We are a consumer brand with a toy robot that is made for us under contract. Its upper body is settled. We now need what it stands on: a tracked toy robot base with two hobby-servo drives.

1. Volume: 100,000 bases a year.
2. Size: at most 255 mm wide, 170 mm long and 115 mm high over the tracks, loose leads aside. Mass: at most 600 g without the upper body.
3. Payload: 1 kg of upper body and battery. With it, the base runs straight at 0.18 m/s or more on 6 V, and turns on the spot on hard floors and short carpet.
4. Drives: 0.47 N m stalled at each drive axis on 6 V. A blocked track must do no damage.
5. Control: 4.8 to 6 V and standard servo pulses, through two three-way plugs of 2.54 mm pitch that leave at the rear. The receiver stays outside the base.
6. Handling: a hand leaning with 50 N on each side of the deck at once, and a 30 N sideways pull at the top of a track.
7. Upper body: held by four screws with 4.9 mm heads, driven from below. The front pair is 78.6 mm apart. The rear pair is 78 mm apart, 106.3 mm further back and 26.3 mm lower.
8. Deck: a 50 mm speaker on the centreline, 18 mm behind the front screws, and a switch needing a 6 x 11 mm opening and two screws 26 mm apart.
9. Looks: triangular tracks with the peak a little behind the middle, and wheels visible from outside. Yellow body, dark running gear, black tracks.
10. Use: indoors, 5 to 35 °C, with dust and hair. The user never oils it. EN 71-1 and ASTM F963 apply, for ages 8 and up.

The maker is a general toy contractor with plastics and rubber moulding, die casting, presswork, turning, wire and wood work, printing and assembly, and the usual suppliers of motors, electronics and fasteners.

---

**What the tracks must carry and pull**

I allow 0.5 kg for the base. With the payload that is 1.5 kg, or 14.7 N, so 7.4 N on each track. A hand on the deck raises this to 57 N a side.

Turning on the spot sets the drive torque. With 87.5 mm of belt on the floor and a friction of 1, the scrubbing moment is at most 14.7 × 87.5 / 2 = 643 N mm, when the end wheels carry everything. Tracks 182 mm apart then need 643 / 182 = 3.5 N each.

**One servo straight onto each drive wheel**

The drive wheel has a radius of 29 mm, and the middle of the belt's band runs at 30.75 mm. A turn therefore takes 3.5 × 0.03075 = 0.11 N m, plus an estimated 0.025 N m of bearing drag: 0.13 N m. A standard continuous-rotation servo stalls at 0.47 N m, and I count on a third of that, 0.16 N m, as lasting torque. A micro servo, at roughly 0.2 N m stalled, misses the brief.

A blocked track would hold a plain servo at 0.47 N m, three times what I count on as lasting, and overheat the motor and the glue on its case. A stall takes about 1 A, or 6 W on 6 V, all of it heat. At 0.16 N m the servo takes 2.04 W and gives 0.77 W as work at 46 rpm, which leaves 1.27 W of heat. So the servos are ordered with a driver that cuts the motor's current for 5 s once it has stood above 0.6 A for 1 s. A blocked servo then heats with 6 W for one second in six, 1 W on average. On 4.8 V a stall still takes about 0.8 A, while a turn takes about 0.3 A, so the limit tells them apart. This holds on full-speed pulses. On part-speed pulses a blocked motor can stay just under 0.6 A and heat with 0.6² × 6 = 2.2 W without end.

The wheel could hang on the servo's shaft. But the track's middle plane lies 30 mm beyond the shaft's end, and belt tension alone loads the wheel with 2 × 11 × sin 67° = 20 N. That bends the shaft with 0.6 N m, more than the servo's stall torque. So the wheel gets a 14.2 mm journal in the track frame, under the belt's middle. The frame takes the pull and the servo gives torque.

**Half wheels on both sides of a thin frame**

Full-width wheels between two side plates would fit within 255 mm, but the outer plate would hide them. I put the frame in the middle instead: two dished halves, 11.6 mm thick together, with half a wheel on each side of every axis. Five idlers give the triangular outline: carrier roller, top idler, slope idler, front wheel and road wheel.

Each idler pair is pressed onto a knurled 3 mm steel axle. The front one is loaded worst, with about 53 N from the floor when a hand leans over it and at most 50 N from the belt, 83 N together. That is 42 N at 10 mm from the frame on each end: 420 / 2.65 = 158 MPa, easy for steel wire. Idlers and journal are acetal, because they run against an ABS frame.

**A belt that cannot slip or walk off**

A smooth belt would depend on tension. I expect shrinkage scatter and relaxation to leave about 6 N of it. With 134° of wrap and a friction of 0.5, that passes about 6 N, less than the 7.4 N the floor can hold. So the belt has lugs. They stand in two rows, 7 to 10.1 mm either side of the middle, half a pitch apart. Each row drives in 16 notches of one wheel half, and both rows run between the idlers' halves, which keeps the belt on in turns.

There is no tensioner. The belt is moulded 378.7 mm long at the middle of its band for a path of about 384.2 mm. In TPE of 80 Shore A, 10.5 MPa × 72 mm² × 1.45% gives about 11 N.

**Arms that can neither pitch nor hinge**

Each track hangs on one arm between tub and frame. Screws at the foot alone would let it hinge outward, so a third screw, 21.3 mm higher, draws a cup in the arm onto a spigot of the tub's wall. The 30 N pull at the track's top puts 30 × 64.3 / 21.3 = 91 N on that screw, or 2 MPa of shear over 5.7 mm of full thread.

Two pegs carry the frame. A hand leaning over the front axle also tries to pitch the track, and one peg then sees about 97 N, 24 mm from the arm's floor. Taken as a plain cantilever, its root reaches 97 × 24 / 53 = 44 MPa. ABS yields near 40, so the pegs must be made thicker or set further apart, and this is then the place to test first.

**The tub and the late-fixed servos**

The tub is one ABS moulding with 1.8 mm walls and 1° of draft, cored from below. It carries the upper body's posts and bosses, the speaker seat with its 29-hole grille, and the switch opening. Two slides form the arms' seats and spigots.

The servos lie back to back across the rear. Their mounting lugs would strike the pocket floor, whose edge is 1 mm ahead of the case, so they are ordered with the lugs cropped. Ribs under the spine and rear wall form a cradle with 0.2 mm of play. The belts go on first and draw the journals against their bores; the servos follow, and only then are glued. Two fibreboard plates, 42 x 23 x 4 mm, stand on the servos beside the spine; hot glue joins each to its servo and to the spine.

**Making 100,000 sets**

Injection moulding suits every plastic piece and the belt. Left and right arms, frames and covers share family tools. All are open dishes that part at the rim, and the drive bores taper with the journal's draft, so the play stays even. The belt's lugs alternate from side to side so that a split core draws straight out. Axles are cut from wire and knurled; plates are sawn from strip. Servos, horns, plugs, screws and wave washers are bought.

**Leads**

Each three-wire lead leaves the servo's rear face, rises behind the backing plate and crosses the rear wall, clear of the belts. The two are loosely knotted behind it. The servos face opposite ways, so one channel is reversed.

**Assembly and service**

Arms go on the tub, and servos into the cradle with the tub on its back. Greased axles and the outer drive wheel's journal pass through frame and cover before these are screwed together, so they line up the bores. Idlers and inner drive wheels, with their horns, are pressed on. Each track unit then slides onto its arm and spline. A centre screw, reached through the hollow journal, draws the wheel to the servo, and a cap covers it. Belts, plates and glue follow. Belts come off by stretching; changing a servo means cutting glue.

**Check against the brief**

- Volume: met; every shaped piece has a series process.
- Size: met. 230 of 255 mm wide; 151 of 170 mm long and 99 of 115 mm high with the belt as moulded, about 2 mm more when stretched on.
- Mass: met on an estimate of 500 g; 600 g is allowed.
- Speed: met by calculation. 70 rpm × (1 − 0.025 / 0.47) × 192 mm a turn is 0.21 m/s, against 0.18.
- Running straight: not shown. Nothing compares the two tracks' speeds, so the servos' scatter must be measured and trimmed out in the pulses, or a limit on it agreed with their supplier.
- Turning with 1 kg: to be tested. On hard floors it takes about 0.13 of the 0.16 N m that I count on, and 0.15 if the grease dries; carpet may take more. Above 0.6 A, or 0.28 N m, the cut-off stops a turn after 1 s.
- Stall torque: met, 0.47 N m. Blocked track: met by calculation as to heat on full-speed pulses. The servos' cut-off holds it to 1 W on average, against 1.27 W at the torque that I count on as lasting. On part-speed pulses it is not met yet, as up to 2.2 W can last. A limit of 0.45 A would hold that to 1.2 W, but would also stop any turn that takes more than 0.21 N m, so the test on carpet must come first. No base may be released with servos that lack this cut-off. To be tested besides: an aged belt blocked in reverse may go slack and lift an estimated 1 mm of the lugs' 2.6.
- Supply, pulses and plugs: met, with 4.8 to 6 V servos for 1 to 2 ms pulses and plugs of 2.54 mm pitch behind the rear wall.
- 50 N on each side: not met by the sum for the pegs, 44 MPa where ABS yields near 40. Once they are changed, to be tested, at the pegs, the spigots' walls and the ledges.
- 30 N sideways: to be tested; I estimate 15 MPa at the spigot's root.
- Upper body, speaker and switch: met. The screw pairs are 78.6 and 78 mm wide, 106.3 mm apart and 26.3 mm different in height, with 5.2 mm wells for the heads. The speaker's 50.6 mm seat lies 18 mm behind the front pair; the switch has 6 x 11 mm and holes 26 mm apart.
- Looks: met. The peak is 11.5 mm behind the track's middle, the outer wheels are uncovered and the colours are as asked.
- Dust and hair: to be tested; the bearings have no seals. If the grease dries, drag may rise to an estimated 0.045 N m.
- 5 to 35 °C: open. The glue's temperature on a working servo in a 35 °C room must be measured and compared with its softening point.
- Toy safety: to be tested.

Two trade-offs remain. The belt is moulded to its running outline, so its set-in bends cause a small surge once a lap; a round hoop would run more evenly. And hot glue fixes the servos in their cradle, so heat beyond the stated range is a risk.

design.py (build123d, millimetres) builds the pieces and their assembly, and ends with product, the parts list, where each made piece names the folder of its shop programs. Its other words: bodies: what moves as one, the first standing still; joins: how the copies of a body hold; joints: a tree, each at 0 in the pose drawn; couples: gears, screws, belts and cables; rolls: how it runs on the floor; cables: drawn only; order: each copy with the way it comes from, and how far; show: about six seconds of the product at work; along: threaded on before the wire is fixed; in_place: wound, tied or threaded where it sits; carries: the load of its use; yearly: how many are made in a year; spec: the ratings, loads, sizes and flows of such a product; drives: what moves each axis; tools: tool points with their payload. Part 1 of 2:

FILE: design.py
"""Tracked toy robot base: a moulded tub between two rubber tracks, each driven by a hobby servo.

x points to the right, y forward, z up; the origin lies on the floor under the drive axis.
"""
import math
from functools import cache

from build123d import *


# ---- Mouldings and screws
WALL = 1.8
DRAFT, FINE_DRAFT = 1.0, 0.6            # shells; ribs, bores and treads
RIB = 1.3
LEAD_IN, INSIDE_R = 0.4, 0.7
SCREW_D, SCREW_L, SCREW_PILOT, SCREW_HOLE = 2.6, 10, 1.9, 2.9       # frame and arm screws
SCREW_SEAT, PILOT_DEEP = 0.4, 8.6                                   # seat under a head; pilot holes
HORN_SCREW_D, HORN_SCREW_L, HORN_PILOT, HORN_BOSS_L = 2.2, 9.5, 1.6, 8
CENTRE_SCREW_D, CENTRE_SCREW_L, CENTRE_HOLE = 3, 12, 3.4
WASHER_BORE, WASHER_D, WASHER_T = 3.2, 8, 0.5                       # DIN 137 B wave washer under the centre screw
SLIP = 0.1                                                          # on the diameter of a peg or pilot that only locates

# ---- Track: wheel centres are (y, z); widths count from the track's middle plane
TRACK_X = 91
BELT_W, BELT_T, CLEAT_H = 48, 2.5, 2.5
BAND_T = 1.5                            # TPE of about 80 Shore A; thin, so that it bends round the wheels with little force
BELT_RIB_W, BELT_RIB_TO = 2, 21         # cross ribs inside the band, on which it rides
PITCH_LAYER = BELT_T - BAND_T / 2       # from the ribs' tops to the band's middle
BELT_TIGHT = 1                          # the belt is 1.6% short, about 11 N of tension; drawn unstretched, this far into the wheels
DRIVE_R, FRONT_R, TOP_R, SMALL_R, ROLLER_R = 29, 26.5, 14, 10, 6
UNDER_WHEEL = BELT_T + CLEAT_H - BELT_TIGHT
AXIS_Z = UNDER_WHEEL + DRIVE_R
DRIVE_AT = (0, AXIS_Z)
ROLLER_AT = (10, 76.5)
TOP_AT = (31, 81)
SLOPE_AT = (66.5, 64.5)
FRONT_AT = (87.5, UNDER_WHEEL + FRONT_R)
ROAD_AT = (45, UNDER_WHEEL + SMALL_R)   # road wheel
TEETH = 16                              # notches in the drive wheel
ROWS = 32
FIRST_ROW = 10.5                        # along the belt, from under the drive wheel
LUG_IN, LUG_OUT, LUG_L, LUG_H = 7, 10.1, 5, 2.6         # drive and guide lugs, in two rows half a pitch apart
LUG_FLANK = 25                          # degrees: a lug's tip passes the drive wheel's tooth while the lugs ahead of it drive
LUG_AT = -3                             # along the belt from a row's edge notches
TREAD_DRAFT, LUG_DRAFT = 6, 8
# One tread row, right half: (across, along) from the line of the edge notches
CHEVRON = [(1.8, -1.8), (3, -0.7), (9.4, -4.4), (11.4, -4.4), (11.4, -7), (8.4, -7.2), (1.8, -3.5)]
CLEAT_FALL = 10                         # degrees: each cleat is highest at its inner end
EDGE_BAR_H = 2
EDGE_BAR = [(15.2, -4), (22.4, -2.8), (22.4, -5.6), (15.2, -6.8)]
OBLONG_AT, OBLONG = (13.3, -4.8), (4.4, 2.4)
SLOT_AT, SLOT = (5, 0.6), (6, 1.3)
DIMPLE_AT, DIMPLE_D = (0, -2.2), 2.8
NOTCH_W, NOTCH_THROUGH, NOTCH_SUNK = 1.8, 1.2, 3.8
RECESS_DEEP, RECESS_SHALLOW = 0.8, 0.5

# ---- Wheels
END_PLAY = 0.3
FRAME_HALF = 5.8
HUB_FROM = FRAME_HALF + END_PLAY
TREAD_FROM = 10.5
AXLE_D, AXLE_L, AXLE_KNURL, AXLE_GRIP, AXLE_BORE = 3, 34, 5, 2.95, 3.3
AXLE_CREST = 3.15                       # over the knurl, which is drawn at the wire's size
HUB_D, AXLE_END = 6.4, 0.3
FRONT_TO, FRONT_WEB = 21, 19.5
FRONT_HOLES, FRONT_HOLE_D, FRONT_HOLE_R, SPOKES = 18, 4, 21.5, 6
TOP_TO, TOP_CROWN = 18, 1.6
SMALL_TO, RING_R, RING_TO, RING_WALL = 15.5, 7.5, 22.5, 1.3
ROLLER_HUB_D, ROLLER_RING_R, ROLLER_TO = 5.6, 4.7, 23.5
RIM_FROM, NOTCH_TO, TOOTH_GAP = 6.5, 10.5, 5.4
CONE_FROM, CONE_TO, CONE_BIG_R, CONE_SMALL_R = 18.5, 27.5, 27.8, 19.5
DRIVE_HUB_D, JOURNAL_D, JOURNAL_PLAY = 17.6, 14.2, 0.2                      # the bores follow the journal's draft
GRIP_L, GRIP_TIGHT = 8, 0.06                                                # the journal's end is pressed into the inner half
WEDGES, WEDGE_W, WEDGE_R, WEDGE_TAPER, WEDGE_TIGHT = 4, 3, 5.6, 2, 0.04     # keys that clock the two halves without lash
WASHER_POCKET = WASHER_D + 0.4
OUTER_TO, OUTER_WEB, WINDOWS, WINDOW_D, WINDOW_R = 22, 20, 8, 9, 18.5       # outer face
CAP_T, CAP_SKIRT, CAP_BORE, CAP_PLAY = 1.6, 3, 14.9, 0.2
CAP_LEG_L, CAP_LEG_W, CAP_LEG_T, CAP_BARB, CAP_CATCH = 12.5, 3, 1.1, 0.7, 9.5  # snap legs
CAP_LEG_X = CAP_BORE / 2 - 0.4
CAP_KEY_W, CAP_KEY_H, CAP_KEY_LEAD = 2, 1.7, 10                             # the cap seats only with its barbs at the windows

# ---- Track frame and arm
IDLERS = {"carrier": ROLLER_AT, "top": TOP_AT, "slope": SLOPE_AT, "front": FRONT_AT, "road": ROAD_AT}
FRAME_SCREWS = [(17, 67.5), (66, 38), (40, 27)]
FRAME_NOSE_R, FRAME_CORNER_R, FRAME_ROLLER_R = 13, 7.5, 4.6                 # outline
GUARD_R, GUARD_TO, GUARD_ARC = 32.2, 15, (-30, 85)
BOSS_D, COLLAR_H = 5.6, 2
ARM_X, ARM_T = 65, 10
ARM_TOP, ARM_TOP_R = (49, 67), 8
ARM_FOOT, ARM_FOOT_R = (44, 34.7), 9
PEGS, PEG_D, PEG_CORE = [ARM_TOP, (45.4, 45)], 8, 4.6
PEG_END_D = 5.5                                                             # in frame and cover
SEAT_X, PAD_H, FOOT_SCREWS = 62, 8.4, 8                                     # keyed foot
KEY_AT, KEY_D, KEY_SHOULDER, KEY_L, KEY_PLAY = (47.3, 56), 6.4, 8.4, 7, 0.2  # spigot of the tub's wall, screwed into a cup of the arm
FOOT_HOLES = [(ARM_FOOT[0] + side * FOOT_SCREWS / 2, ARM_FOOT[1]) for side in (-1, 1)]

# ---- Tub
TUB_HALF, TUB_FRONT, TUB_CORNER_R = 63, 110.2, 6
FLOOR_Z, TRENCH_Z, DECK_Z, RIM_Z, LEDGE_Z, POST_Z = 39.5, 53, 65.5, 68.5, 77, 89.5
BOTTOM_Z = FLOOR_Z - WALL
POCKET_FRONT, POCKET_REAR, CUT_TOP = 52, 33, 36.5
REBATE_W, REBATE_H, REBATE_FROM = 0.8, 1.5, 58
PAD_PROUD, CORNER_PAD_FROM, TRIM, TRIM_PROUD, PAD_DOWN = 1.4, (52.5, 101), (81, 101), 2, 14
DECK_WIDE_TO, LEDGE_FRONT, DECK_FRONT, DECK_NOSE = 75, 97.5, 100.5, (23, 104)
LEDGE_IN, LEDGE_OUT, LEDGE_STEP = 39.8, 55.2, 1
SPINE_HALF, SPINE_NECK, SPINE_CUT = 22.5, 18, 34.2
SPINE_STEP_Y, SPINE_STEP, SPINE_RAMP_TO = 4, 1.2, -2.5
SPINE_PAD, SPINE_PAD_END, SPINE_PAD_H = (11.3, 24.8), (9.2, 18.4), 2
SPEAKER_Y, SPEAKER_D, SPEAKER_Z, SPEAKER_STEP_Z = 75.5, 54, 73, 70.5
SPEAKER_SEAT, SPEAKER_LEDGE = 50.6, 1.3     # for a 50 mm speaker
GRILLE_D, GRILLE_PITCH, GRILLE_RINGS = 2.6, 5.15, 4
SPEAKER_BOSS_R, SPEAKER_BOSS_ANGLES = 29.2, (54, 134, 234, 314)
POST_AT, POST_D, POST_SEAT, POST_HOLE = (39.3, 93.5), 8.4, 5.2, 2.8
STUD_D, STUD_Z, STUD_HOLE = 5, 73.8, 2.1
POST_STUD, LEDGE_STUD, STUMP_AT = (28.7, 95), (-30, 64.6), (-34, 83.5)
SWITCH_AT, SWITCH_HOLE, SWITCH_SCREWS = (33.2, 72), (6, 11), 26
SWITCH_WALL_FROM, SWITCH_WALL_END_D = 27.5, 3.4
POCKET_STUD, POCKET_STUD_Z = (-28.6, 40.3), 64
WALL_RIB_Y = 48.5
LUG_W, LUG_FROM = 5.4, 51.5                                                 # lugs for the arms
# The rear wall, a narrow crossbar
BAR_Z, BAR_FLOOR_Z, BAR_Y, BAR_SHELF_Y = 59.5, 61.5, -18.3, -12.3
BAR_CORNER, BAR_HALF, BAR_CORNER_FROM, BAR_WING, BAR_WING_TO = -22.2, 64.2, 52.2, 3.2, -8
BAR_STEP, BAR_SHELF_FROM = (31.8, -21.6), 28.5
BAR_BOSS_AT, BAR_BOSS_D, BAR_BOSS_Z = (39, -12.8), 7.8, 63.2
BAR_BLOCK_AT, BAR_BLOCK, BAR_NUB_AT, BAR_NUB_D, BAR_NUB_Z = (31, -13.7), (4.8, 5.8), (55.6, -12.3), 2.6, 64.5
MARK_D, MARK_DEEP = 5.4, 0.15           # ejector marks
LEDGE_MARKS = [(49, 82.5), (45.8, 56)]
DECK_MARKS = [(-31.5, 55.5), (-31, 75.5), (17, 46), (19, 83), (-19, 83), (19, 68.5), (-19, 68.5), (9, 94.4), (-9, 94.4)]
POCKET_MARK, PAD_MARK = (49.3, 47.3), (0, 44.6)

# ---- Standard-size servo with its 25-tooth spline and four-arm horn; heights count from its base
SERVO_L, SERVO_W, SERVO_H, SERVO_REAR = 42, 22.5, 39.5, 10
SERVO_X = 12.5
SERVO_SEAMS, SERVO_STUB = (5, 29.8), 0.5
GEAR_COVER_H, GEAR_COVER_TO, SERVO_BOSS_D, SERVO_BOSS_H = 2.6, 26, 13, 4.2
SPLINE_D, SPLINE_ROOT, SPLINE_TEETH, SPLINE_TOP, SPLINE_L, SHAFT_FROM = 5.8, 5.3, 25, 48.5, 3.8, 36
GROMMET_Z, GROMMET = 4, (6.5, 3.5, 6.5)
HORN_R, HORN_T, HORN_HUB_D, HORN_PILOT_D, HORN_SCREW_R, HORN_ARM = 19, 2.8, 9, 5.8, 14, (8, 5)
SERVO_TOP_Z = AXIS_Z + SERVO_W / 2
SERVO_RING_D, SERVO_RING_H, SERVO_PANEL, SERVO_PANEL_AT = 17, 0.6, (15, 13), 17

# ---- The servos' cradle under the spine and the rear wall; its play lets a servo line up with its wheel before it is glued
CRADLE_PLAY, CRADLE_T, CRADLE_HALF, CRADLE_LEAD = 0.2, 1.7, 17, 1
CRADLE_Z = SERVO_TOP_Z + CRADLE_PLAY
CRADLE_RIBS, KEEL_Z, STOP_Z = (-4.5, 17), 32, 42
APRON_Y, APRON_TO = -11.4, 49.5
TIE_Y, TIE_Z, TIE_FLANGE_TO = -16, 56.5, -14.5      # rib and flange that carry the rear wall past the leads' openings

# ---- Backing plates, glue and leads
PLATE_L, PLATE_H, PLATE_T = 42, 23, 4                                       # both plates alike
FOOT_BEAD, SPINE_BEAD, FLOOR_BEAD = (2.8, 38), (2.4, 27), (3.5, 10)         # radius, length; even beads
RAMP_BEAD, RAMP_BEAD_SPREAD = (2, 4.1), 2
BLOB_Y, BLOB = -8, [(0, 12.5, 7), (2.5, 11, 5.8), (4, 8, 4.2)]              # the slumped rear bead: height, half length, half width
WIRE_D = 1.5
PLUG, PLUG_PITCH = (14, 8.6, 2.8), 2.54     # three-way servo plug, 2.54 pitch
# Middle wire of each lead, from the grommet over the rear wall and through the knot
LEADS = {
    -1: [(-17, -20.5, 40), (-18.5, -16, 50), (-21, -12.5, 57), (-20.5, -12.5, 66), (-17.5, -17.5, 72), (-12.5, -24, 71.5),
         (-7.5, -33.5, 68), (-4, -43.5, 63.5), (0.5, -52, 57.5), (6, -57.5, 49.5), (14.5, -55, 48.5), (16.5, -48, 55.5),
         (9.5, -42, 66.5), (2, -37, 65), (-6, -40, 56), (-7, -48.5, 54.5), (1, -57, 61), (14, -54.5, 60.5)],
    1: [(20, -20.5, 39.5), (22.5, -16, 50), (22, -12.5, 57), (20.5, -12.5, 66), (16.5, -17.5, 72), (11.5, -26, 70),
        (8.5, -33.5, 59), (7.5, -39.5, 39.5), (4, -48.5, 36.5), (8.5, -55.5, 41), (13.5, -51, 48.5), (13, -41.5, 60.5),
        (7, -34.5, 65.5), (0.5, -30.5, 61.5), (-6, -32, 40.5), (-8.5, -43, 38.5), (-4, -49.5, 47.5), (3, -48, 52), (10, -45, 50)],
}
LEAD_RISES = 5                          # points up to the top of the rear wall
PLUGS = {-1: ((24.3, -49.4, 56), 18, 0), 1: ((18, -43.2, 49), 20, 70)}      # where the lead enters, heading, roll

UP, DOWN = (Align.CENTER, Align.CENTER, Align.MIN), (Align.CENTER, Align.CENTER, Align.MAX)


# ---------------------------------------------------------------- sketches and drafted features
def lean(height, angle=DRAFT):
    return abs(height) * math.tan(math.radians(angle))


def polar(centre, radius, angle):
    return (centre[0] + radius * math.cos(math.radians(angle)), centre[1] + radius * math.sin(math.radians(angle)))


def bearing(a, b):
    return math.degrees(math.atan2(b[1] - a[1], b[0] - a[0]))


def flipped(points):
    return [(-x, y) for x, y in points]


def shape(points, rounds=(), radius=0):
    """A polygon, with the corners whose numbers are listed rounded."""
    with BuildSketch() as sketch:
        Polygon(*points, align=None)
        if rounds:
            fillet([sketch.vertices().sort_by_distance((*points[k], 0))[0] for k in rounds], radius)
    return sketch.sketch


def symmetric(half, rounds=(), radius=0):
    """A polygon from its right half."""
    return shape(half + flipped(half)[::-1], [*rounds, *(-1 - k for k in rounds)], radius)


def oblong(x0, x1, y0, y1):
    return shape([(x0, y0), (x1, y0), (x1, y1), (x0, y1)])


def discs(places, d, bore=0):
    with BuildSketch() as sketch:
        with Locations(*places):
            Circle(d / 2)
            if bore:
                Circle(bore / 2, mode=Mode.SUBTRACT)
    return sketch.sketch


def slot(at, length, width, angle=0):
    with BuildSketch() as sketch:
        with Locations(at):
            SlotOverall(length, width, rotation=angle)
    return sketch.sketch


def strip(a, b, width=RIB):
    turn = bearing(a, b) + 90
    return shape([polar(a, width / 2, turn), polar(a, -width / 2, turn), polar(b, -width / 2, turn), polar(b, width / 2, turn)])


def prism(sketch, z0, z1, angle=DRAFT):
    """The sketch at z0, drawn up or down to z1; its sides lean inward by the draft."""
    solids = []
    for face in sketch.faces():
        with BuildPart() as body:
            extrude(face.moved(Pos(0, 0, z0)), abs(z1 - z0), dir=(0, 0, z1 - z0))
            if angle:
                sides = [f for f in body.faces() if abs(f.normal_at().Z) < 0.5]
                draft(sides, Plane((0, 0, z0), z_dir=(0, 0, z1 - z0)), angle)
        solids += body.solids()
    return solids


def dished(sketch, z0, z1):
    """A drafted hollow whose floor, at z1, has rounded edges."""
    hollow = prism(sketch, z0, z1)[0]
    return hollow.fillet(INSIDE_R, hollow.edges().group_by(Axis.Z)[-1 if z1 > z0 else 0])


def turned(profile, at=(0, 0)):
    """A body of revolution about an upright axis from (radius, z) corners."""
    with BuildPart() as body:
        with BuildSketch(Plane.XZ):
            Polygon(*profile, align=None)
        revolve(axis=Axis.Z)
    return body.solid().moved(Pos(*at))


def pilot(d, mouth, floor, at=(0, 0)):
    """A cored hole with a lead-in and draft; d is its size at the floor."""
    way = math.copysign(LEAD_IN, floor - mouth)
    wide = d / 2 + lean(floor - mouth - way, FINE_DRAFT)
    return turned([(0, mouth), (wide + LEAD_IN, mouth), (wide, mouth + way), (d / 2, floor), (0, floor)], at)


def well(mouth, seat, at):
    """The way up to a screw's seat; the draft widens it from the seat, so the head passes all along."""
    return turned([(0, mouth), (POST_SEAT / 2 + lean(seat - mouth, FINE_DRAFT), mouth), (POST_SEAT / 2, seat), (0, seat)], at)


def across(profile, half):
    """A (y, z) profile drawn along x, to both sides."""
    with BuildPart() as body:
        with BuildSketch(Plane.YZ):
            Polygon(*profile, align=None)
        extrude(amount=half, both=True)
    return body.solid()


def wrapped(circles):
    """Arcs (centre, radius, from, to) of a band drawn clockwise round the circles."""
    normals = []
    for (a, ra), (b, rb) in zip(circles, circles[1:] + circles[:1]):
        normals.append(bearing(a, b) + math.degrees(math.acos((ra - rb) / math.dist(a, b))))
    return [(c, r, normals[k - 1], normals[k - 1] - (normals[k - 1] - normals[k]) % 360) for k, (c, r) in enumerate(circles)]


def band(arcs, out=0):
    """The face inside the arcs and their tangents, grown by out."""
    with BuildSketch() as sketch:
        with BuildLine():
            for (c, r, a0, a1), (c2, r2, b0, _) in zip(arcs, arcs[1:] + arcs[:1]):
                end, start = polar(c, r + out, a1), polar(c2, r2 + out, b0)
                ThreePointArc(polar(c, r + out, a0), polar(c, r + out, (a0 + a1) / 2), end)
                if math.dist(end, start) > 1e-6:
                    Line(end, start)
        make_face()
    return sketch.sketch


# ---------------------------------------------------------------- tub
def tub_outline(inset=0, rear=POCKET_REAR - 10):
    x, y = TUB_HALF - inset, TUB_FRONT - inset
    return symmetric([(x, rear), (x, y)], [1], TUB_CORNER_R - inset)


def deck_outline(inset=0):
    side, step, past_post = TUB_HALF - 1, LEDGE_OUT - LEDGE_STEP - inset, POST_AT[0] + POST_D / 2 + 0.5 - inset
    if inset:
        side = TUB_HALF - WALL - lean(RIM_Z - BOTTOM_Z)
    return symmetric([(side, POCKET_FRONT + inset), (side, DECK_WIDE_TO - inset), (step, DECK_WIDE_TO - inset), (step, LEDGE_FRONT - inset),
                      (past_post + 1, LEDGE_FRONT - inset), (past_post, DECK_FRONT - inset), (DECK_NOSE[0] + 2 - inset, DECK_FRONT - inset),
                      (DECK_NOSE[0] - inset, DECK_NOSE[1] - inset)])


def ledge_outline(side, inset=0):
    inner, outer, rear, front = LEDGE_IN + inset, LEDGE_OUT - inset, POCKET_FRONT + inset, LEDGE_FRONT - inset
    points = [(inner, rear), (outer, rear), (outer, DECK_WIDE_TO - inset), (outer - LEDGE_STEP, DECK_WIDE_TO + 2 - inset), (outer - LEDGE_STEP, front)]
    round_post = POST_AT[0] + POST_D / 2, POST_AT[1] - POST_D / 2
    points += [(round_post[0], front), (round_post[0], round_post[1] + 2), (inner, round_post[1] - 1)] if inset else [(inner, front)]
    return shape([(side * x, y) for x, y in points], [] if inset else [4], 2)


def spine_pad(inset=0):
    (half, notch), (end_half, end) = SPINE_PAD, SPINE_PAD_END
    front = SPEAKER_Y - SPEAKER_D / 2 + (3 if not inset else -inset / 2)
    return symmetric([(end_half - inset, end + inset), (end_half - inset, notch + inset), (half - inset, notch + inset), (half - inset, front)])


def spine_profile(under=0):
    """The top of the spine's rear end, or the underside below it."""
    shift = under * 0.6
    return [(SPINE_STEP_Y + under, DECK_Z - under), (SPINE_STEP_Y + under - 0.1, DECK_Z - SPINE_STEP - under),
            (SPINE_STEP_Y - 3 + shift, DECK_Z - SPINE_STEP - 0.5 - under), (SPINE_RAMP_TO + shift, BAR_FLOOR_Z - under)]


def tub_hollows(inset=WALL):
    """What is cored out from below: under the trench, the deck, the ledges, the spine and its pad."""
    low = BOTTOM_Z - 0.1
    hollows = prism(oblong(-TUB_HALF - 5, TUB_HALF + 5, POCKET_FRONT + inset, TUB_FRONT + 5), low, TRENCH_Z - inset)
    hollows += prism(deck_outline(inset), low, DECK_Z - inset)
    for side in (-1, 1):
        hollows += prism(ledge_outline(side, inset), low, LEDGE_Z - inset)
    hollows += prism(oblong(inset - SPINE_HALF, SPINE_HALF - inset, SPINE_CUT + inset, POCKET_FRONT + 5), low, DECK_Z - inset)
    neck = SPINE_NECK - inset + lean(BAR_Z - low)
    tunnel = prism(oblong(-neck, neck, SPINE_RAMP_TO - 5, SPINE_CUT + 5), low, DECK_Z)[0]
    profile = spine_profile(inset)
    hollows += (tunnel & across([(SPINE_CUT + 5, low), (SPINE_CUT + 5, DECK_Z - inset), *profile, (profile[-1][0] - 2, low)], neck)).solids()
    clear = SPINE_NECK + lean(BAR_Z - low)
    hollows += prism(oblong(-clear, clear, 0, SPINE_CUT + 4), low, BAR_Z)
    hollows += prism(spine_pad(inset), DECK_Z - inset - 0.5, DECK_Z + SPINE_PAD_H - inset)
    return hollows


def servo_cut(half=TUB_HALF + 5):
    """Where the side walls and the pocket floors end, to admit the servos."""
    slope = (CUT_TOP - POCKET_REAR) / (RIM_Z - FLOOR_Z)
    return across([(POCKET_REAR, BOTTOM_Z - 1), (POCKET_REAR, FLOOR_Z), (CUT_TOP + slope, RIM_Z + 1), (0, RIM_Z + 1), (0, BOTTOM_Z - 1)], half)


def arm_seat(side, reach=5):
    """The keyed seat of an arm's foot, and its two pilot holes."""
    with BuildPart() as seat:
        add(prism(slot(ARM_FOOT, FOOT_SCREWS + PAD_H + 0.3, PAD_H + 0.3), 0, reach, 0))
        add([pilot(SCREW_PILOT, 0, -PILOT_DEEP - SCREW_SEAT, at) for at in FOOT_HOLES])
    right = seat.solid().moved(Plane.YZ.offset(SEAT_X).location)
    return right if side > 0 else right.mirror(Plane.YZ)


def arm_key(side):
    """A spigot on the side wall, with the pilot hole of the arm's upper screw: the arm can neither pitch nor hinge about its foot."""
    root, step, tip, key, shoulder = TUB_HALF - WALL / 2, ARM_X - KEY_PLAY, ARM_X + KEY_L, KEY_D / 2, KEY_SHOULDER / 2
    with BuildPart() as spigot:
        add(turned([(0, root), (shoulder + 0.1, root), (shoulder, step), (key + lean(KEY_L, FINE_DRAFT), step), (key, tip - LEAD_IN), (key - LEAD_IN, tip), (0, tip)], KEY_AT))
        add(pilot(SCREW_PILOT, tip, tip - PILOT_DEEP - SCREW_SEAT, KEY_AT), mode=Mode.SUBTRACT)
    right = spigot.solid().moved(Plane.YZ.location)
    return right if side > 0 else right.mirror(Plane.YZ)


def cradle_rib(y, top):
    """A rib across the spine: the servos' tops lie under its shoulders, and their bases stand against its keel."""
    keel = SERVO_X - CRADLE_PLAY
    low = keel - lean(CRADLE_Z - KEEL_Z, FINE_DRAFT)
    outline = symmetric([(CRADLE_HALF + lean(top - CRADLE_Z, FINE_DRAFT), top), (CRADLE_HALF, CRADLE_Z), (keel, CRADLE_Z), (low, KEEL_Z + CRADLE_LEAD), (low - CRADLE_LEAD, KEEL_Z)])
    blade = prism(strip((-SPINE_HALF, y), (SPINE_HALF, y), CRADLE_T), top, KEEL_Z - 1, FINE_DRAFT)[0]
    return blade & prism(outline, -CRADLE_T, CRADLE_T, 0)[0].moved(Plane.XZ.offset(-y).location)


def cradle_stop():
    """A rib behind the servos' rear faces."""
    front = lean(BAR_Z - SERVO_TOP_Z, FINE_DRAFT) - SERVO_REAR - CRADLE_PLAY
    stop = prism(oblong(-CRADLE_HALF, CRADLE_HALF, front - CRADLE_T, front), BAR_Z, STOP_Z, FINE_DRAFT)[0]
    return stop.chamfer(LEAD_IN, None, [stop.edges().group_by(Axis.Z)[0].sort_by(Axis.Y)[-1]])


def apron(side, down_to=CRADLE_Z):
    """The rear boss's screw well and a wall to each side of it reach down to the servo: they seat it, and back the glue."""
    return (prism(discs([(side * BAR_BOSS_AT[0], BAR_BOSS_AT[1])], BAR_BOSS_D), BAR_Z, down_to, FINE_DRAFT)
            + prism(oblong(side * BAR_SHELF_FROM, side * APRON_TO, APRON_Y - WALL, APRON_Y), BAR_Z, down_to, FINE_DRAFT))


@cache
def make_tub():
    sides = (-1, 1)
    with BuildPart() as tub:
        # Outer wall with its corner pads and trims, and the room inside it
        add(prism(tub_outline(), RIM_Z, BOTTOM_Z))
        x, y = TUB_HALF + PAD_PROUD, TUB_FRONT + PAD_PROUD
        for side in sides:
            corner = [(CORNER_PAD_FROM[0], CORNER_PAD_FROM[1]), (x, CORNER_PAD_FROM[1]), (x, y), (CORNER_PAD_FROM[0], y)]
            add(prism(shape([(side * a, b) for a, b in corner], [2], TUB_CORNER_R + PAD_PROUD), RIM_Z, RIM_Z - PAD_DOWN))
            add(prism(oblong(side * (TUB_HALF - 5), side * (TUB_HALF + TRIM_PROUD), TRIM[0], TRIM[1] + 0.5), RIM_Z, RIM_Z - PAD_DOWN + 2))
        add(dished(tub_outline(WALL), RIM_Z, FLOOR_Z), mode=Mode.SUBTRACT)
        rebate = WALL - REBATE_W
        add(prism(tub_outline(rebate, REBATE_FROM), RIM_Z, RIM_Z - REBATE_H), mode=Mode.SUBTRACT)
        add(servo_cut(), mode=Mode.SUBTRACT)

        # Trench floor, deck, ledges and the front of the spine
        low = BOTTOM_Z + 0.5
        inside = TUB_HALF - WALL / 2 - lean(RIM_Z - low)
        add(prism(symmetric([(inside, POCKET_FRONT + 1), (inside, TUB_FRONT - 1.5)], [1], TUB_CORNER_R - 1), low, TRENCH_Z, 0))
        add(prism(deck_outline(), low, DECK_Z))
        for side in sides:
            add(prism(ledge_outline(side), low, LEDGE_Z))
            wall = TUB_HALF - WALL
            add(prism(strip((side * (wall - 1.6), WALL_RIB_Y), (side * (wall + 0.5), WALL_RIB_Y), 1.6), low, RIM_Z - REBATE_H, FINE_DRAFT))
        add(prism(oblong(-SPINE_HALF, SPINE_HALF, SPINE_CUT, POCKET_FRONT + 5), low, DECK_Z))

        # Neck of the spine, stepping down to the rear wall, and the raised pad
        add(prism(oblong(-SPINE_NECK, SPINE_NECK, BAR_Y + 1, SPINE_CUT + 2), BAR_Z, DECK_Z, FINE_DRAFT))
        add(across([*spine_profile(), (BAR_Y, BAR_FLOOR_Z), (BAR_Y, RIM_Z), (SPINE_STEP_Y, RIM_Z)], SPINE_HALF), mode=Mode.SUBTRACT)
        add(prism(spine_pad(), DECK_Z, DECK_Z + SPINE_PAD_H))

        # Rear wall with its forward-turned corners, shelves, blocks, nubs and screw bosses
        jog, inner = BAR_CORNER_FROM + WALL, BAR_HALF - BAR_WING
        add(prism(symmetric([(BAR_CORNER_FROM, BAR_Y), (BAR_CORNER_FROM, BAR_CORNER), (BAR_HALF, BAR_CORNER), (BAR_HALF, BAR_WING_TO), (inner, BAR_WING_TO),
                             (inner, BAR_CORNER + WALL), (jog, BAR_CORNER + WALL), (jog, BAR_Y + WALL)], [2], 1.5), BAR_Z, RIM_Z))
        for side in sides:
            shelf = [(BAR_SHELF_FROM, BAR_Y + 1), (BAR_STEP[0], BAR_Y + 1), BAR_STEP, (inner + 1, BAR_STEP[1]), (inner + 1, BAR_WING_TO - 1),
                     (BAR_NUB_AT[0] + 2, BAR_SHELF_Y), (BAR_SHELF_FROM, BAR_SHELF_Y)]
            add(prism(shape([(side * a, b) for a, b in shelf]), BAR_Z, BAR_FLOOR_Z))
            (x, y), (w, l) = BAR_BLOCK_AT, BAR_BLOCK
            add(prism(oblong(side * x - w / 2, side * x + w / 2, y - l / 2 - 0.5, y + l / 2), BAR_Z, BAR_BOSS_Z))
            add(prism(discs([(side * BAR_NUB_AT[0], BAR_NUB_AT[1])], BAR_NUB_D), BAR_Z, BAR_NUB_Z))
            add(prism(oblong(side * (inner - 1), side * (TUB_HALF - rebate), BAR_Y + WALL, BAR_WING_TO + 1), RIM_Z, RIM_Z - REBATE_H), mode=Mode.SUBTRACT)
        bar_bosses = [BAR_BOSS_AT, *flipped([BAR_BOSS_AT])]
        add(prism(discs(bar_bosses, BAR_BOSS_D), BAR_Z, BAR_BOSS_Z))
        add(prism(discs(bar_bosses, POST_SEAT), BAR_BOSS_Z, BAR_BOSS_Z - 1.6), mode=Mode.SUBTRACT)
        add(prism(discs(bar_bosses, POST_HOLE + 0.4), BAR_BOSS_Z, BAR_Z, 0), mode=Mode.SUBTRACT)

        # Posts, speaker seat, small bosses and their ribs
        posts, centre = [POST_AT, *flipped([POST_AT])], (0, SPEAKER_Y)
        root = DECK_Z - 1
        add(prism(discs(posts, POST_D), root, POST_Z, FINE_DRAFT))
        add(prism(discs([centre], SPEAKER_D), root, SPEAKER_Z))
        speaker_studs = [polar(centre, SPEAKER_BOSS_R, angle) for angle in SPEAKER_BOSS_ANGLES]
        switch_studs = [(SWITCH_AT[0], SWITCH_AT[1] + side * SWITCH_SCREWS / 2) for side in sides]
        studs = [POST_STUD, *flipped([POST_STUD]), LEDGE_STUD, *speaker_studs, *switch_studs]
        add(prism(discs(studs, STUD_D), root, STUD_Z))
        for angle, stud in zip(SPEAKER_BOSS_ANGLES, speaker_studs):
            add(prism(strip(polar(centre, SPEAKER_D / 2 - 1, angle), stud, STUD_D - 1.4), root, SPEAKER_Z))
        for post, stud in zip(posts, [POST_STUD, *flipped([POST_STUD])]):
            add(prism(strip(post, stud), root, STUD_Z - 0.5, FINE_DRAFT))
            add(prism(strip(post, polar(post, POST_D / 2 + 1.3, bearing(post, stud)), RIB + 0.4), root, POST_Z - 1.5, FINE_DRAFT))
        add(prism(strip(LEDGE_STUD, (-LEDGE_IN - 1, LEDGE_STUD[1])), root, STUD_Z - 1, FINE_DRAFT))
        add(prism(strip((1 - LEDGE_IN, LEDGE_STUD[1]), (-LEDGE_IN - 1.5, LEDGE_STUD[1])), root, LEDGE_Z + 0.6, FINE_DRAFT))
        rear = POCKET_FRONT + lean(root - low)
        add(prism(oblong(SWITCH_WALL_FROM, LEDGE_IN + 1, rear, rear + WALL), root, SPEAKER_Z))
        add(prism(discs([(SWITCH_WALL_FROM, rear + SWITCH_WALL_END_D / 2 + 0.1)], SWITCH_WALL_END_D), root, SPEAKER_Z))
        add(prism(strip(switch_studs[0], (SWITCH_AT[0], rear + 1)), root, SPEAKER_Z - 2, FINE_DRAFT))
        add(prism(oblong(STUMP_AT[0] - 1.7, STUMP_AT[0] + 1.7, STUMP_AT[1] + 3, STUMP_AT[1] + 4.6), root, DECK_Z + 3.5))
        add(prism(discs([POCKET_STUD], STUD_D + 0.4), low, POCKET_STUD_Z, FINE_DRAFT))
        add(prism(strip(POCKET_STUD, (1 - SPINE_HALF, POCKET_STUD[1]), RIB + 0.2), low, POCKET_STUD_Z - 0.5, FINE_DRAFT))

        # Spigots for the arms, and their lugs under the pocket floors
        for side in sides:
            add(arm_key(side))
            for y, z in FOOT_HOLES:
                lug = prism(oblong(side * LUG_FROM, side * (SEAT_X + 0.3), y - LUG_W / 2, y + LUG_W / 2), low, z - LUG_W / 2)[0]
                add(lug.fillet(2, lug.edges().group_by(Axis.Z)[0].filter_by(Axis.X)))
            add(arm_seat(side), mode=Mode.SUBTRACT)

        # Coring from below
        add(tub_hollows(), mode=Mode.SUBTRACT)
        add([well(DECK_Z - WALL - 1, POST_Z - 3.4, at) for at in posts], mode=Mode.SUBTRACT)
        add(prism(discs([POCKET_STUD], STUD_HOLE + 0.9), BOTTOM_Z, POCKET_STUD_Z - 10, FINE_DRAFT), mode=Mode.SUBTRACT)

        # The servos' cradle
        add([cradle_rib(y, top) for y, top in zip(CRADLE_RIBS, (BAR_Z, DECK_Z - WALL))])
        add(cradle_stop())
        add([solid for side in sides for solid in apron(side)])
        add(prism(oblong(-BAR_SHELF_FROM - 1, BAR_SHELF_FROM + 1, BAR_Y + 1, TIE_FLANGE_TO), BAR_Z, BAR_Z + WALL))
        add(prism(strip((1 - BAR_BOSS_AT[0], TIE_Y), (BAR_BOSS_AT[0] - 1, TIE_Y), CRADLE_T), BAR_Z, TIE_Z, FINE_DRAFT))
        add([well(CRADLE_Z, BAR_Z, at) for at in bar_bosses], mode=Mode.SUBTRACT)

        # Seat for a 50 mm speaker, its grille, the switch opening and the screw holes
        add(prism(discs([centre], SPEAKER_SEAT), SPEAKER_Z, SPEAKER_STEP_Z), mode=Mode.SUBTRACT)
        add(prism(discs([centre], SPEAKER_SEAT - 2 * SPEAKER_LEDGE), SPEAKER_Z, DECK_Z), mode=Mode.SUBTRACT)
        grille = [centre] + [polar(centre, ring * GRILLE_PITCH, ray * 45) for ray in range(8) for ring in range(1 + ray % 2, GRILLE_RINGS + 1)]
        add(prism(discs(grille, GRILLE_D), DECK_Z, DECK_Z - WALL, 0), mode=Mode.SUBTRACT)
        with Locations((*SWITCH_AT, DECK_Z)):
            Box(*SWITCH_HOLE, WALL, align=DOWN, mode=Mode.SUBTRACT)
        add(prism(discs(posts, POST_SEAT), POST_Z, POST_Z - 1.6), mode=Mode.SUBTRACT)
        add(prism(discs(posts, POST_HOLE), POST_Z, POST_Z - 4, 0), mode=Mode.SUBTRACT)
        add(prism(discs(studs, STUD_HOLE), STUD_Z, DECK_Z, FINE_DRAFT), mode=Mode.SUBTRACT)
        add(prism(discs([POCKET_STUD], STUD_HOLE + 0.5), POCKET_STUD_Z, POCKET_STUD_Z - 8.5, FINE_DRAFT), mode=Mode.SUBTRACT)

        # Ejector marks
        for places, z in ((LEDGE_MARKS + flipped(LEDGE_MARKS), LEDGE_Z), (DECK_MARKS, DECK_Z), ([(0, BAR_SHELF_Y)], BAR_FLOOR_Z),
                          ([POCKET_MARK, *flipped([POCKET_MARK])], FLOOR_Z), ([PAD_MARK], DECK_Z + SPINE_PAD_H)):
            add(prism(discs(places, MARK_D), z, z - MARK_DEEP, 0), mode=Mode.SUBTRACT)
    return tub.part


# ---------------------------------------------------------------- belt
@cache
def belt_arcs():
    """The inside of the belt, from under the drive wheel up the rear slope and on round the front."""
    wheels = [(DRIVE_AT, DRIVE_R), (ROLLER_AT, ROLLER_R), (TOP_AT, TOP_R), (SLOPE_AT, SMALL_R), (FRONT_AT, FRONT_R)]
    return wrapped([(at, radius - BELT_TIGHT) for at, radius in wheels])


@cache
def belt_runs():
    """Arcs and straights of the belt's middle layer, each with its length."""
    arcs, runs = belt_arcs(), []
    for (c, r, a0, a1), (c2, r2, b0, _) in zip(arcs, arcs[1:] + arcs[:1]):
        runs.append((math.radians(a0 - a1) * (r + PITCH_LAYER), c, r, a0, True))
        runs.append((math.dist(polar(c, r, a1), polar(c2, r2, b0)), c, r, a1, False))
    return runs


def belt_pitch():
    return sum(run[0] for run in belt_runs()) / ROWS


def on_belt(s):
    """The place s along the belt: x across it, y along it, z out of its inner face."""
    s %= belt_pitch() * ROWS
    for length, centre, radius, angle, curved in belt_runs():
        if s <= length:
            angle -= math.degrees(s / (radius + PITCH_LAYER)) * curved
            point = polar(polar(centre, radius, angle), 0 if curved else s, angle - 90)
            return Plane((*point, 0), x_dir=(0, 0, 1), z_dir=(*polar((0, 0), 1, angle), 0)).location
        s -= length


def cleat(outline, height):
    """A cleat with a short flat at its inner end, from which it falls outward."""
    top, fall = BELT_T + height, math.radians(CLEAT_FALL)
    slope = Plane((outline[0][0] + 1.5, 0, top), z_dir=(math.sin(fall), 0, math.cos(fall)))
    return prism(shape(outline), BELT_T - 1, top, TREAD_DRAFT)[0].split(slope, Keep.BOTTOM)


def recess(outline, deep):
    """A hollow in the tread, of this outline at the band's face."""
    return prism(outline, BELT_T + 0.1, BELT_T - deep, TREAD_DRAFT)[0]


def tread_row():
    """Cleats, ribs, lugs and recesses of one row, each with its place along the belt."""
    chevron, bar = cleat(CHEVRON, CLEAT_H), cleat(EDGE_BAR, EDGE_BAR_H)
    raised = [(chevron, -4), (bar, -4.8)]
    edge = BELT_W / 2
    sunk = [(recess(slot(OBLONG_AT, *OBLONG, 90), RECESS_DEEP), OBLONG_AT[1]),
            (recess(slot(SLOT_AT, *SLOT), RECESS_SHALLOW), SLOT_AT[1]),
            (recess(slot((edge, 0), 2 * NOTCH_SUNK, NOTCH_W), RECESS_SHALLOW), 0),
            (recess(slot((edge, 0), 2 * NOTCH_THROUGH, NOTCH_W - 0.2), BELT_T + 0.5), 0)]
    raised += [(solid.mirror(Plane.YZ), s) for solid, s in raised]
    sunk += [(solid.mirror(Plane.YZ), s) for solid, s in sunk]
    # The lugs alternate from side to side, so that each half of the mould's split core draws straight past the other row
    root = BELT_T - BAND_T + 0.3
    tip = LUG_L / 2 - lean(root + LUG_H, LUG_FLANK)
    for side, s in ((1, LUG_AT), (-1, LUG_AT + belt_pitch() / 2)):
        rib = prism(oblong(-BELT_RIB_TO, BELT_RIB_TO, s - BELT_RIB_W / 2, s + BELT_RIB_W / 2), root, 0, LUG_DRAFT)[0]
        lug = prism(oblong(side * LUG_IN, side * LUG_OUT, s - LUG_L / 2, s + LUG_L / 2), root, -LUG_H, LUG_DRAFT)[0]
        flanks = across([(s - LUG_L / 2, root), (s - tip, -LUG_H), (s + tip, -LUG_H), (s + LUG_L / 2, root)], edge)
        raised.append((rib.fuse(lug & flanks), s))
    sunk.append((recess(discs([DIMPLE_AT], DIMPLE_D), RECESS_DEEP), DIMPLE_AT[1]))
    return raised, sunk


@cache
def make_belt():
    # Moulded to the outline in which it runs, not as a round hoop
    raised, sunk = tread_row()
    rows = [FIRST_ROW + k * belt_pitch() for k in range(ROWS)]
    with BuildPart() as belt:
        extrude(band(belt_arcs(), BELT_T), BELT_W / 2, both=True)
        extrude(band(belt_arcs(), BELT_T - BAND_T), BELT_W / 2, both=True, mode=Mode.SUBTRACT)
        add([solid.moved(on_belt(row + s) * Pos(0, -s)) for row in rows for solid, s in sunk], mode=Mode.SUBTRACT)
        add([solid.moved(on_belt(row + s) * Pos(0, -s)) for row in rows for solid, s in raised])
    return belt.part


# ---------------------------------------------------------------- wheels: z runs away from the track's middle plane
def tread(radius, z):
    """The radius of a tread at z, less its draft."""
    return radius - lean(z - TREAD_FROM, FINE_DRAFT)


def idler_hub(to, d=HUB_D):
    """A hub whose end runs against the frame."""
    return prism(discs([(0, 0)], d), to, HUB_FROM, FINE_DRAFT)


def axle_bore():
    """A drafted guide, then a straight seat for the axle's knurl."""
    end, seat, guide = AXLE_L / 2, AXLE_L / 2 - AXLE_KNURL, AXLE_CREST / 2 + 0.02
    mouth = guide + lean(seat - HUB_FROM, FINE_DRAFT)
    return turned([(0, HUB_FROM), (mouth + LEAD_IN, HUB_FROM), (mouth, HUB_FROM + LEAD_IN), (guide, seat - LEAD_IN), (AXLE_GRIP / 2, seat), (AXLE_GRIP / 2, end), (0, end)])


def spokes(count, inner, outer, z0, z1, first=0):
    return [solid for k in range(count) for solid in
            prism(strip(polar((0, 0), inner, first + k * 360 / count), polar((0, 0), outer, first + k * 360 / count)), z0, z1, FINE_DRAFT)]


@cache
def make_front_wheel():
    under, inner = FRONT_WEB - WALL, FRONT_R - WALL
    with BuildPart() as wheel:
        add(turned([(0, under), (tread(inner, under), under), (inner, TREAD_FROM), (FRONT_R - LEAD_IN, TREAD_FROM), (FRONT_R, TREAD_FROM),
                    (tread(FRONT_R, FRONT_TO), FRONT_TO - LEAD_IN), (FRONT_R - LEAD_IN, FRONT_TO), (inner + 0.2, FRONT_TO), (inner - 0.2, FRONT_WEB),
                    (HUB_D / 2 + 1.5, FRONT_WEB), (HUB_D / 2, FRONT_WEB + 0.8), (HUB_D / 2 - 0.8, FRONT_WEB + 0.8),
                    (HUB_D / 2 - 1.2, AXLE_L / 2 + WALL), (0, AXLE_L / 2 + WALL)]))
        add(idler_hub(under))
        between = 180 / FRONT_HOLES
        add(spokes(SPOKES, 2, inner + 0.5, under, TREAD_FROM + 2, between))
        # Raised spokes and ring on the face
        ring = FRONT_HOLE_R - FRONT_HOLE_D
        add(spokes(SPOKES, 4, ring - 0.5, FRONT_WEB, FRONT_WEB + 0.8, between))
        add(prism(discs([(0, 0)], 2 * ring, 2 * (ring - RIB)), FRONT_WEB, FRONT_WEB + 1))
        with PolarLocations(FRONT_HOLE_R, FRONT_HOLES):
            Cylinder(FRONT_HOLE_D / 2, FRONT_TO, align=UP, mode=Mode.SUBTRACT)
        add(axle_bore(), mode=Mode.SUBTRACT)
    return wheel.part


@cache
def make_top_idler():
    under, inner = TOP_TO - WALL + 0.3, TOP_R - WALL
    with BuildPart() as wheel:
        with BuildSketch(Plane.XZ):
            with BuildLine():
                edge = (tread(TOP_R, TOP_TO), TOP_TO - 0.8)
                Polyline((0, TOP_TO + TOP_CROWN), (0, under + 0.8), (HUB_D / 2, under + 0.8), (tread(inner, under), under), (inner, TREAD_FROM), (TOP_R, TREAD_FROM), edge)
                shoulder = RadiusArc(edge, (edge[0] - 0.8, TOP_TO), -0.8)
                TangentArc((0, TOP_TO + TOP_CROWN), shoulder @ 1, tangent=(1, 0))
            make_face()
        revolve(axis=Axis.Z)
        add(idler_hub(under + 1))
        add(axle_bore(), mode=Mode.SUBTRACT)
    return wheel.part


@cache
def make_small_idler():
    under, inner, bore, hub_top = SMALL_TO - WALL, SMALL_R - WALL, RING_R - RING_WALL, AXLE_L / 2 + 1.4
    with BuildPart() as wheel:
        add(turned([(0, under), (tread(inner, under), under), (inner, TREAD_FROM), (SMALL_R, TREAD_FROM), (tread(SMALL_R, SMALL_TO), SMALL_TO - LEAD_IN),
                    (SMALL_R - LEAD_IN, SMALL_TO), (RING_R + 0.1, SMALL_TO), (RING_R, RING_TO), (bore, RING_TO), (bore - 0.1, SMALL_TO),
                    (HUB_D / 2, SMALL_TO), (HUB_D / 2 - 0.1, hub_top), (0, hub_top)]))
        add(idler_hub(under))
        add(axle_bore(), mode=Mode.SUBTRACT)
    return wheel.part


@cache
def make_carrier_roller():
    """Holds up the belt's rear run; its slim hub lets the lugs pass."""
    under, inner, bore, floor = SMALL_TO - WALL, ROLLER_R - RING_WALL, ROLLER_RING_R - RING_WALL, AXLE_L / 2 + 1.4
    with BuildPart() as wheel:
        add(turned([(0, under), (tread(inner, under), under), (inner, TREAD_FROM), (ROLLER_R, TREAD_FROM), (tread(ROLLER_R, SMALL_TO), SMALL_TO - LEAD_IN),
                    (ROLLER_R - LEAD_IN, SMALL_TO), (ROLLER_RING_R + 0.1, SMALL_TO), (ROLLER_RING_R, ROLLER_TO), (bore, ROLLER_TO), (bore - 0.1, floor), (0, floor)]))
        add(idler_hub(under, ROLLER_HUB_D))
        add(axle_bore(), mode=Mode.SUBTRACT)
    return wheel.part


def tooth_gaps(first=0):
    # Notches in a drive wheel's rim for one row of the belt's lugs
    gap = prism(oblong(DRIVE_R - 4, DRIVE_R + 2, -TOOTH_GAP / 2, TOOTH_GAP / 2), RIM_FROM, NOTCH_TO, 3)[0]
    return [gap.moved(Rot(0, 0, first + k * 360 / TEETH)) for k in range(TEETH)]


def journal(z):
    """The journal's radius at z outboard of the track's middle plane."""
    return JOURNAL_D / 2 - lean(HUB_FROM - z, FINE_DRAFT)


def wedges(z0, z1, width, radius, lead=0):
    """The tapered keys in the inner half's socket, or their ways in the journal's end."""
    wedge = prism(oblong(radius, JOURNAL_D / 2 + 1, -width / 2, width / 2), z0, z1, WEDGE_TAPER)[0]
    if lead:
        wedge = wedge.chamfer(lead, None, wedge.edges().group_by(Axis.Z)[-1 if z1 > z0 else 0])
    return [wedge.moved(Rot(0, 0, k * 360 / WEDGES)) for k in range(WEDGES)]


def rim(z):
    return DRIVE_R - lean(z - NOTCH_TO, FINE_DRAFT)

def horn_holes():
    return [polar((0, 0), HORN_SCREW_R, 90 * k) for k in range(4)]


@cache
def make_inner_drive_wheel():
    floor, inner = CONE_TO - WALL, DRIVE_R - WALL
    with BuildPart() as wheel:
        add(turned([(0, floor), (CONE_SMALL_R - 0.8, floor), (CONE_BIG_R - 0.9, CONE_FROM - WALL + 0.2), (inner - 0.2, CONE_FROM - WALL), (inner, RIM_FROM),
                    (DRIVE_R - 0.1, RIM_FROM), (DRIVE_R, NOTCH_TO), (rim(CONE_FROM), CONE_FROM - LEAD_IN), (DRIVE_R - LEAD_IN, CONE_FROM),
                    (CONE_BIG_R, CONE_FROM), (CONE_SMALL_R + 0.6, CONE_TO - 0.3), (CONE_SMALL_R - 0.2, CONE_TO), (0, CONE_TO)]))
        # Hub, ribs and horn screw bosses inside
        add(prism(discs([(0, 0)], DRIVE_HUB_D + 0.2), floor, HUB_FROM, FINE_DRAFT))
        web = [(DRIVE_HUB_D / 2 - 1, floor + 1), (CONE_SMALL_R - 1, floor + 1), (inner, CONE_FROM - 1.2), (inner + 0.6, CONE_FROM - 2), (inner + 0.6, NOTCH_TO + 1), (DRIVE_HUB_D / 2 - 1, NOTCH_TO + 1)]
        add([rib & turned(web) for rib in spokes(4, 5, DRIVE_R, CONE_TO, NOTCH_TO, 45)])
        add(prism(discs(horn_holes(), 2 * HORN_SCREW_D + 0.4), floor, CONE_TO - HORN_BOSS_L))
        add([pilot(HORN_PILOT, CONE_TO, CONE_TO - HORN_BOSS_L, at) for at in horn_holes()], mode=Mode.SUBTRACT)
        # Socket for the outer half's journal: a guide, then the press seat with its keys; and the hole for the horn's pilot
        grip = floor - GRIP_L
        stations = [(HUB_FROM, SLIP + 2 * LEAD_IN), (HUB_FROM + LEAD_IN, SLIP), (grip - LEAD_IN, SLIP), (grip, -GRIP_TIGHT), (floor, -GRIP_TIGHT)]
        add(turned([(0, HUB_FROM), *((journal(-z) + play / 2, z) for z, play in stations), (0, floor)]), mode=Mode.SUBTRACT)
        add(wedges(floor, grip + LEAD_IN, WEDGE_W, WEDGE_R, LEAD_IN))
        add(pilot(HORN_PILOT_D + 0.2, CONE_TO, floor), mode=Mode.SUBTRACT)
        add(tooth_gaps(), mode=Mode.SUBTRACT)
    return wheel.part


def cap_windows():
    """Two windows in the outer wheel's hub, whose tops the cap's barbs catch under."""
    half, reach = CAP_LEG_W / 2 + 0.5, DRIVE_HUB_D / 2 + 0.5
    windows = prism(oblong(-reach, reach, -half, half), HUB_FROM, OUTER_TO - CAP_CATCH)[0]
    return windows.cut(*prism(discs([(0, 0)], JOURNAL_D + 0.1), 0, OUTER_TO, 0)).solids()


@cache
def make_outer_drive_wheel():
    under, inner, hub = OUTER_WEB - WALL, DRIVE_R - WALL, DRIVE_HUB_D / 2
    tip = WALL - CONE_TO
    grip, seat = tip + GRIP_L, CAP_BORE / 2
    with BuildPart() as wheel:
        add(turned([(0, tip), (journal(tip) - LEAD_IN, tip), (journal(tip + LEAD_IN), tip + LEAD_IN), (journal(HUB_FROM), HUB_FROM), (hub - 0.1, HUB_FROM), (hub + 0.1, under),
                    (inner - 0.2, under), (inner, RIM_FROM), (DRIVE_R - 0.1, RIM_FROM), (DRIVE_R, NOTCH_TO), (rim(OUTER_TO), OUTER_TO - LEAD_IN),
                    (DRIVE_R - LEAD_IN, OUTER_TO), (inner, OUTER_TO), (inner - 0.5, OUTER_WEB), (hub + 0.5, OUTER_WEB), (hub, OUTER_TO), (0, OUTER_TO)]))
        add(wedges(tip, grip, WEDGE_W - WEDGE_TIGHT, WEDGE_R - 0.2), mode=Mode.SUBTRACT)
        between = 180 / WINDOWS
        add(spokes(WINDOWS, hub - 0.5, inner + 0.5, under, NOTCH_TO + 2, between))
        add(spokes(WINDOWS, hub - 0.5, inner + 0.5, OUTER_WEB, OUTER_TO - 0.8, between))
        with Locations((0, 0, under)):
            with PolarLocations(WINDOW_R, WINDOWS):
                Cylinder(WINDOW_D / 2, WALL, align=UP, mode=Mode.SUBTRACT)
        # Stepped bore: the cap's seat, the way of the driver, and the floor that the centre screw bears on
        step, low, pocket = HUB_FROM + WALL, grip + WALL, WASHER_POCKET / 2
        add(turned([(0, OUTER_TO), (seat + LEAD_IN, OUTER_TO), (seat, OUTER_TO - LEAD_IN), (seat - 0.15, step), (journal(step) - WALL, step),
                    (journal(low) - WALL, low), (pocket + 0.1, low - 1), (pocket, tip + WALL), (CENTRE_HOLE / 2, tip + WALL), (CENTRE_HOLE / 2, tip), (0, tip)]),
            mode=Mode.SUBTRACT)
        add(cap_windows(), mode=Mode.SUBTRACT)
        # Slots for the cap's keys, and the notches, half a pitch on from the inner half's
        half = (CAP_KEY_W + CAP_PLAY) / 2
        add(prism(oblong(-half, half, -hub - 1.5, hub + 1.5), OUTER_TO, OUTER_TO - CAP_KEY_H - CAP_PLAY, CAP_KEY_LEAD), mode=Mode.SUBTRACT)
        add(tooth_gaps(180 / TEETH), mode=Mode.SUBTRACT)
    return wheel.part


def cap_notches():
    """Notches over the cap's barbs, whose floors are the catching ledges. To release a barb, press it in through the wheel's window."""
    half = CAP_LEG_W / 2 + 0.5
    notch = prism(oblong(CAP_LEG_X - 0.1, DRIVE_HUB_D, -half, half), CAP_T, -CAP_CATCH - CAP_PLAY)[0]
    return [notch, notch.mirror(Plane.YZ)]


@cache
def make_hub_cap():
    # Snaps in over the centre screw
    skirt, edge = CAP_BORE / 2 - 0.08, DRIVE_HUB_D / 2
    inner, tip = CAP_LEG_X - CAP_LEG_T, CAP_LEG_X + CAP_BARB
    with BuildPart() as cap:
        add(turned([(0, 0), (skirt - RIB, 0), (skirt - RIB + 0.1, -CAP_SKIRT), (skirt - LEAD_IN, -CAP_SKIRT), (skirt - 0.05, LEAD_IN - CAP_SKIRT), (skirt, 0),
                    (edge, 0), (edge - 0.05, CAP_T), (0, CAP_T)]))
        fillet(cap.edges().group_by(Axis.Z)[-1], 0.8)
        Box(DRIVE_HUB_D, CAP_LEG_W + 3, CAP_SKIRT, align=DOWN, mode=Mode.SUBTRACT)
        leg = across([(inner - 0.1, 0), (inner + 0.1, -CAP_LEG_L), (CAP_LEG_X - 0.2, -CAP_LEG_L), (tip, -CAP_CATCH - 1.1), (tip, 0)], CAP_LEG_W / 2)
        add([leg.moved(Rot(0, 0, turn)) for turn in (-90, 90)])
        for side in (-1, 1):
            add(prism(oblong(-CAP_KEY_W / 2, CAP_KEY_W / 2, side * (skirt - 1), side * (edge - 0.3)), 0, -CAP_KEY_H, CAP_KEY_LEAD))
        add(cap_notches(), mode=Mode.SUBTRACT)
    return cap.part


@cache
def make_axle():
    # Knurled at both ends
    with BuildPart() as axle:
        Cylinder(AXLE_D / 2, AXLE_L)
        chamfer(axle.edges().filter_by(GeomType.CIRCLE), AXLE_END)
    return axle.part


# ---------------------------------------------------------------- frames and arms: x is the base's y, y its z
@cache
def frame_arcs():
    return wrapped([(DRIVE_AT, FRAME_NOSE_R), *((at, FRAME_ROLLER_R if at == ROLLER_AT else FRAME_CORNER_R) for at in IDLERS.values())])


def frame_shell():
    """What frame and cover share: a ribbed dish with the bearings and the guard round the drive wheel."""
    floor, axles = FRAME_HALF - WALL, list(IDLERS.values())
    with BuildSketch() as guard:
        with BuildLine():
            CenterArc(DRIVE_AT, GUARD_R + WALL / 2, GUARD_ARC[0], GUARD_ARC[1])
        trace(line_width=WALL)
    with BuildPart() as shell:
        add(prism(band(frame_arcs()), 0, FRAME_HALF))
        add(dished(band(frame_arcs(), -WALL), 0, floor), mode=Mode.SUBTRACT)
        add(prism(guard.sketch, FRAME_HALF, GUARD_TO))
        # Bearings and ribs
        add(prism(discs(axles, HUB_D + 0.4), floor, 0))
        add(prism(discs([DRIVE_AT], DRIVE_HUB_D), floor, 0))
        for a, b in ((DRIVE_AT, SLOPE_AT), (DRIVE_AT, ROAD_AT), (ROAD_AT, FRONT_AT), (TOP_AT, (TOP_AT[0], 21))):
            add(prism(strip(a, b), floor, 1, FINE_DRAFT))
        add([pilot(AXLE_BORE, FRAME_HALF, 0, at) for at in axles], mode=Mode.SUBTRACT)
    return shell.part


def journal_bore(outboard):
    """The drive wheel's bearing: one taper through cover and frame, with even play. outboard: 1 where z runs away from the tub, -1 where toward it."""
    mouth, end = (FRAME_HALF, 0) if outboard > 0 else (0, FRAME_HALF)
    return pilot(2 * journal(outboard * end) + JOURNAL_PLAY, mouth, end, DRIVE_AT)


@cache
def make_left_frame():
    floor = FRAME_HALF - WALL
    with BuildPart() as frame:
        add(frame_shell())
        add(journal_bore(-1), mode=Mode.SUBTRACT)
        add(prism(discs(FRAME_SCREWS, BOSS_D), FRAME_HALF, FRAME_HALF + SCREW_SEAT))
        # Collars that locate the cover's bosses and the arm's pegs
        add(prism(discs(FRAME_SCREWS + PEGS, BOSS_D + 2.8), floor, floor - COLLAR_H))
        add([pilot(BOSS_D + 0.2, floor - COLLAR_H, floor, at) for at in FRAME_SCREWS], mode=Mode.SUBTRACT)
        add([pilot(PEG_END_D + 2 * lean(floor, FINE_DRAFT) + SLIP, FRAME_HALF, 0, at) for at in PEGS], mode=Mode.SUBTRACT)
        add(prism(discs(FRAME_SCREWS, SCREW_HOLE), floor, FRAME_HALF + SCREW_SEAT, 0), mode=Mode.SUBTRACT)
    return frame.part


@cache
def make_right_frame():
    with BuildPart() as frame:
        add(make_left_frame().mirror(Plane.XY))
    return frame.part


@cache
def make_right_frame_cover():
    # The outer half of the track frame
    floor = FRAME_HALF - WALL
    with BuildPart() as cover:
        add(frame_shell())
        add(journal_bore(1), mode=Mode.SUBTRACT)
        add(prism(discs(FRAME_SCREWS, BOSS_D + 0.1), floor, -floor, FINE_DRAFT))
        add([pilot(SCREW_PILOT, -floor, PILOT_DEEP - floor, at) for at in FRAME_SCREWS], mode=Mode.SUBTRACT)
        add(prism(discs(PEGS, BOSS_D + 2.8), floor, floor - COLLAR_H))
        add([pilot(PEG_END_D + SLIP, floor - COLLAR_H, floor, at) for at in PEGS], mode=Mode.SUBTRACT)
        add(prism(discs(PEGS, BOSS_D + 3.6, BOSS_D + 1), FRAME_HALF, FRAME_HALF + 2.2))
        add(prism(discs(PEGS, SCREW_HOLE), floor, FRAME_HALF, 0), mode=Mode.SUBTRACT)
    return cover.part


@cache
def make_left_frame_cover():
    with BuildPart() as cover:
        add(make_right_frame_cover().mirror(Plane.XY))
    return cover.part


def arm_arcs():
    return wrapped([(ARM_FOOT, ARM_FOOT_R), (ARM_TOP, ARM_TOP_R)])


PEG_SHOULDER = TRACK_X - FRAME_HALF - ARM_X
PEG_TIP = TRACK_X + FRAME_HALF - WALL - ARM_X
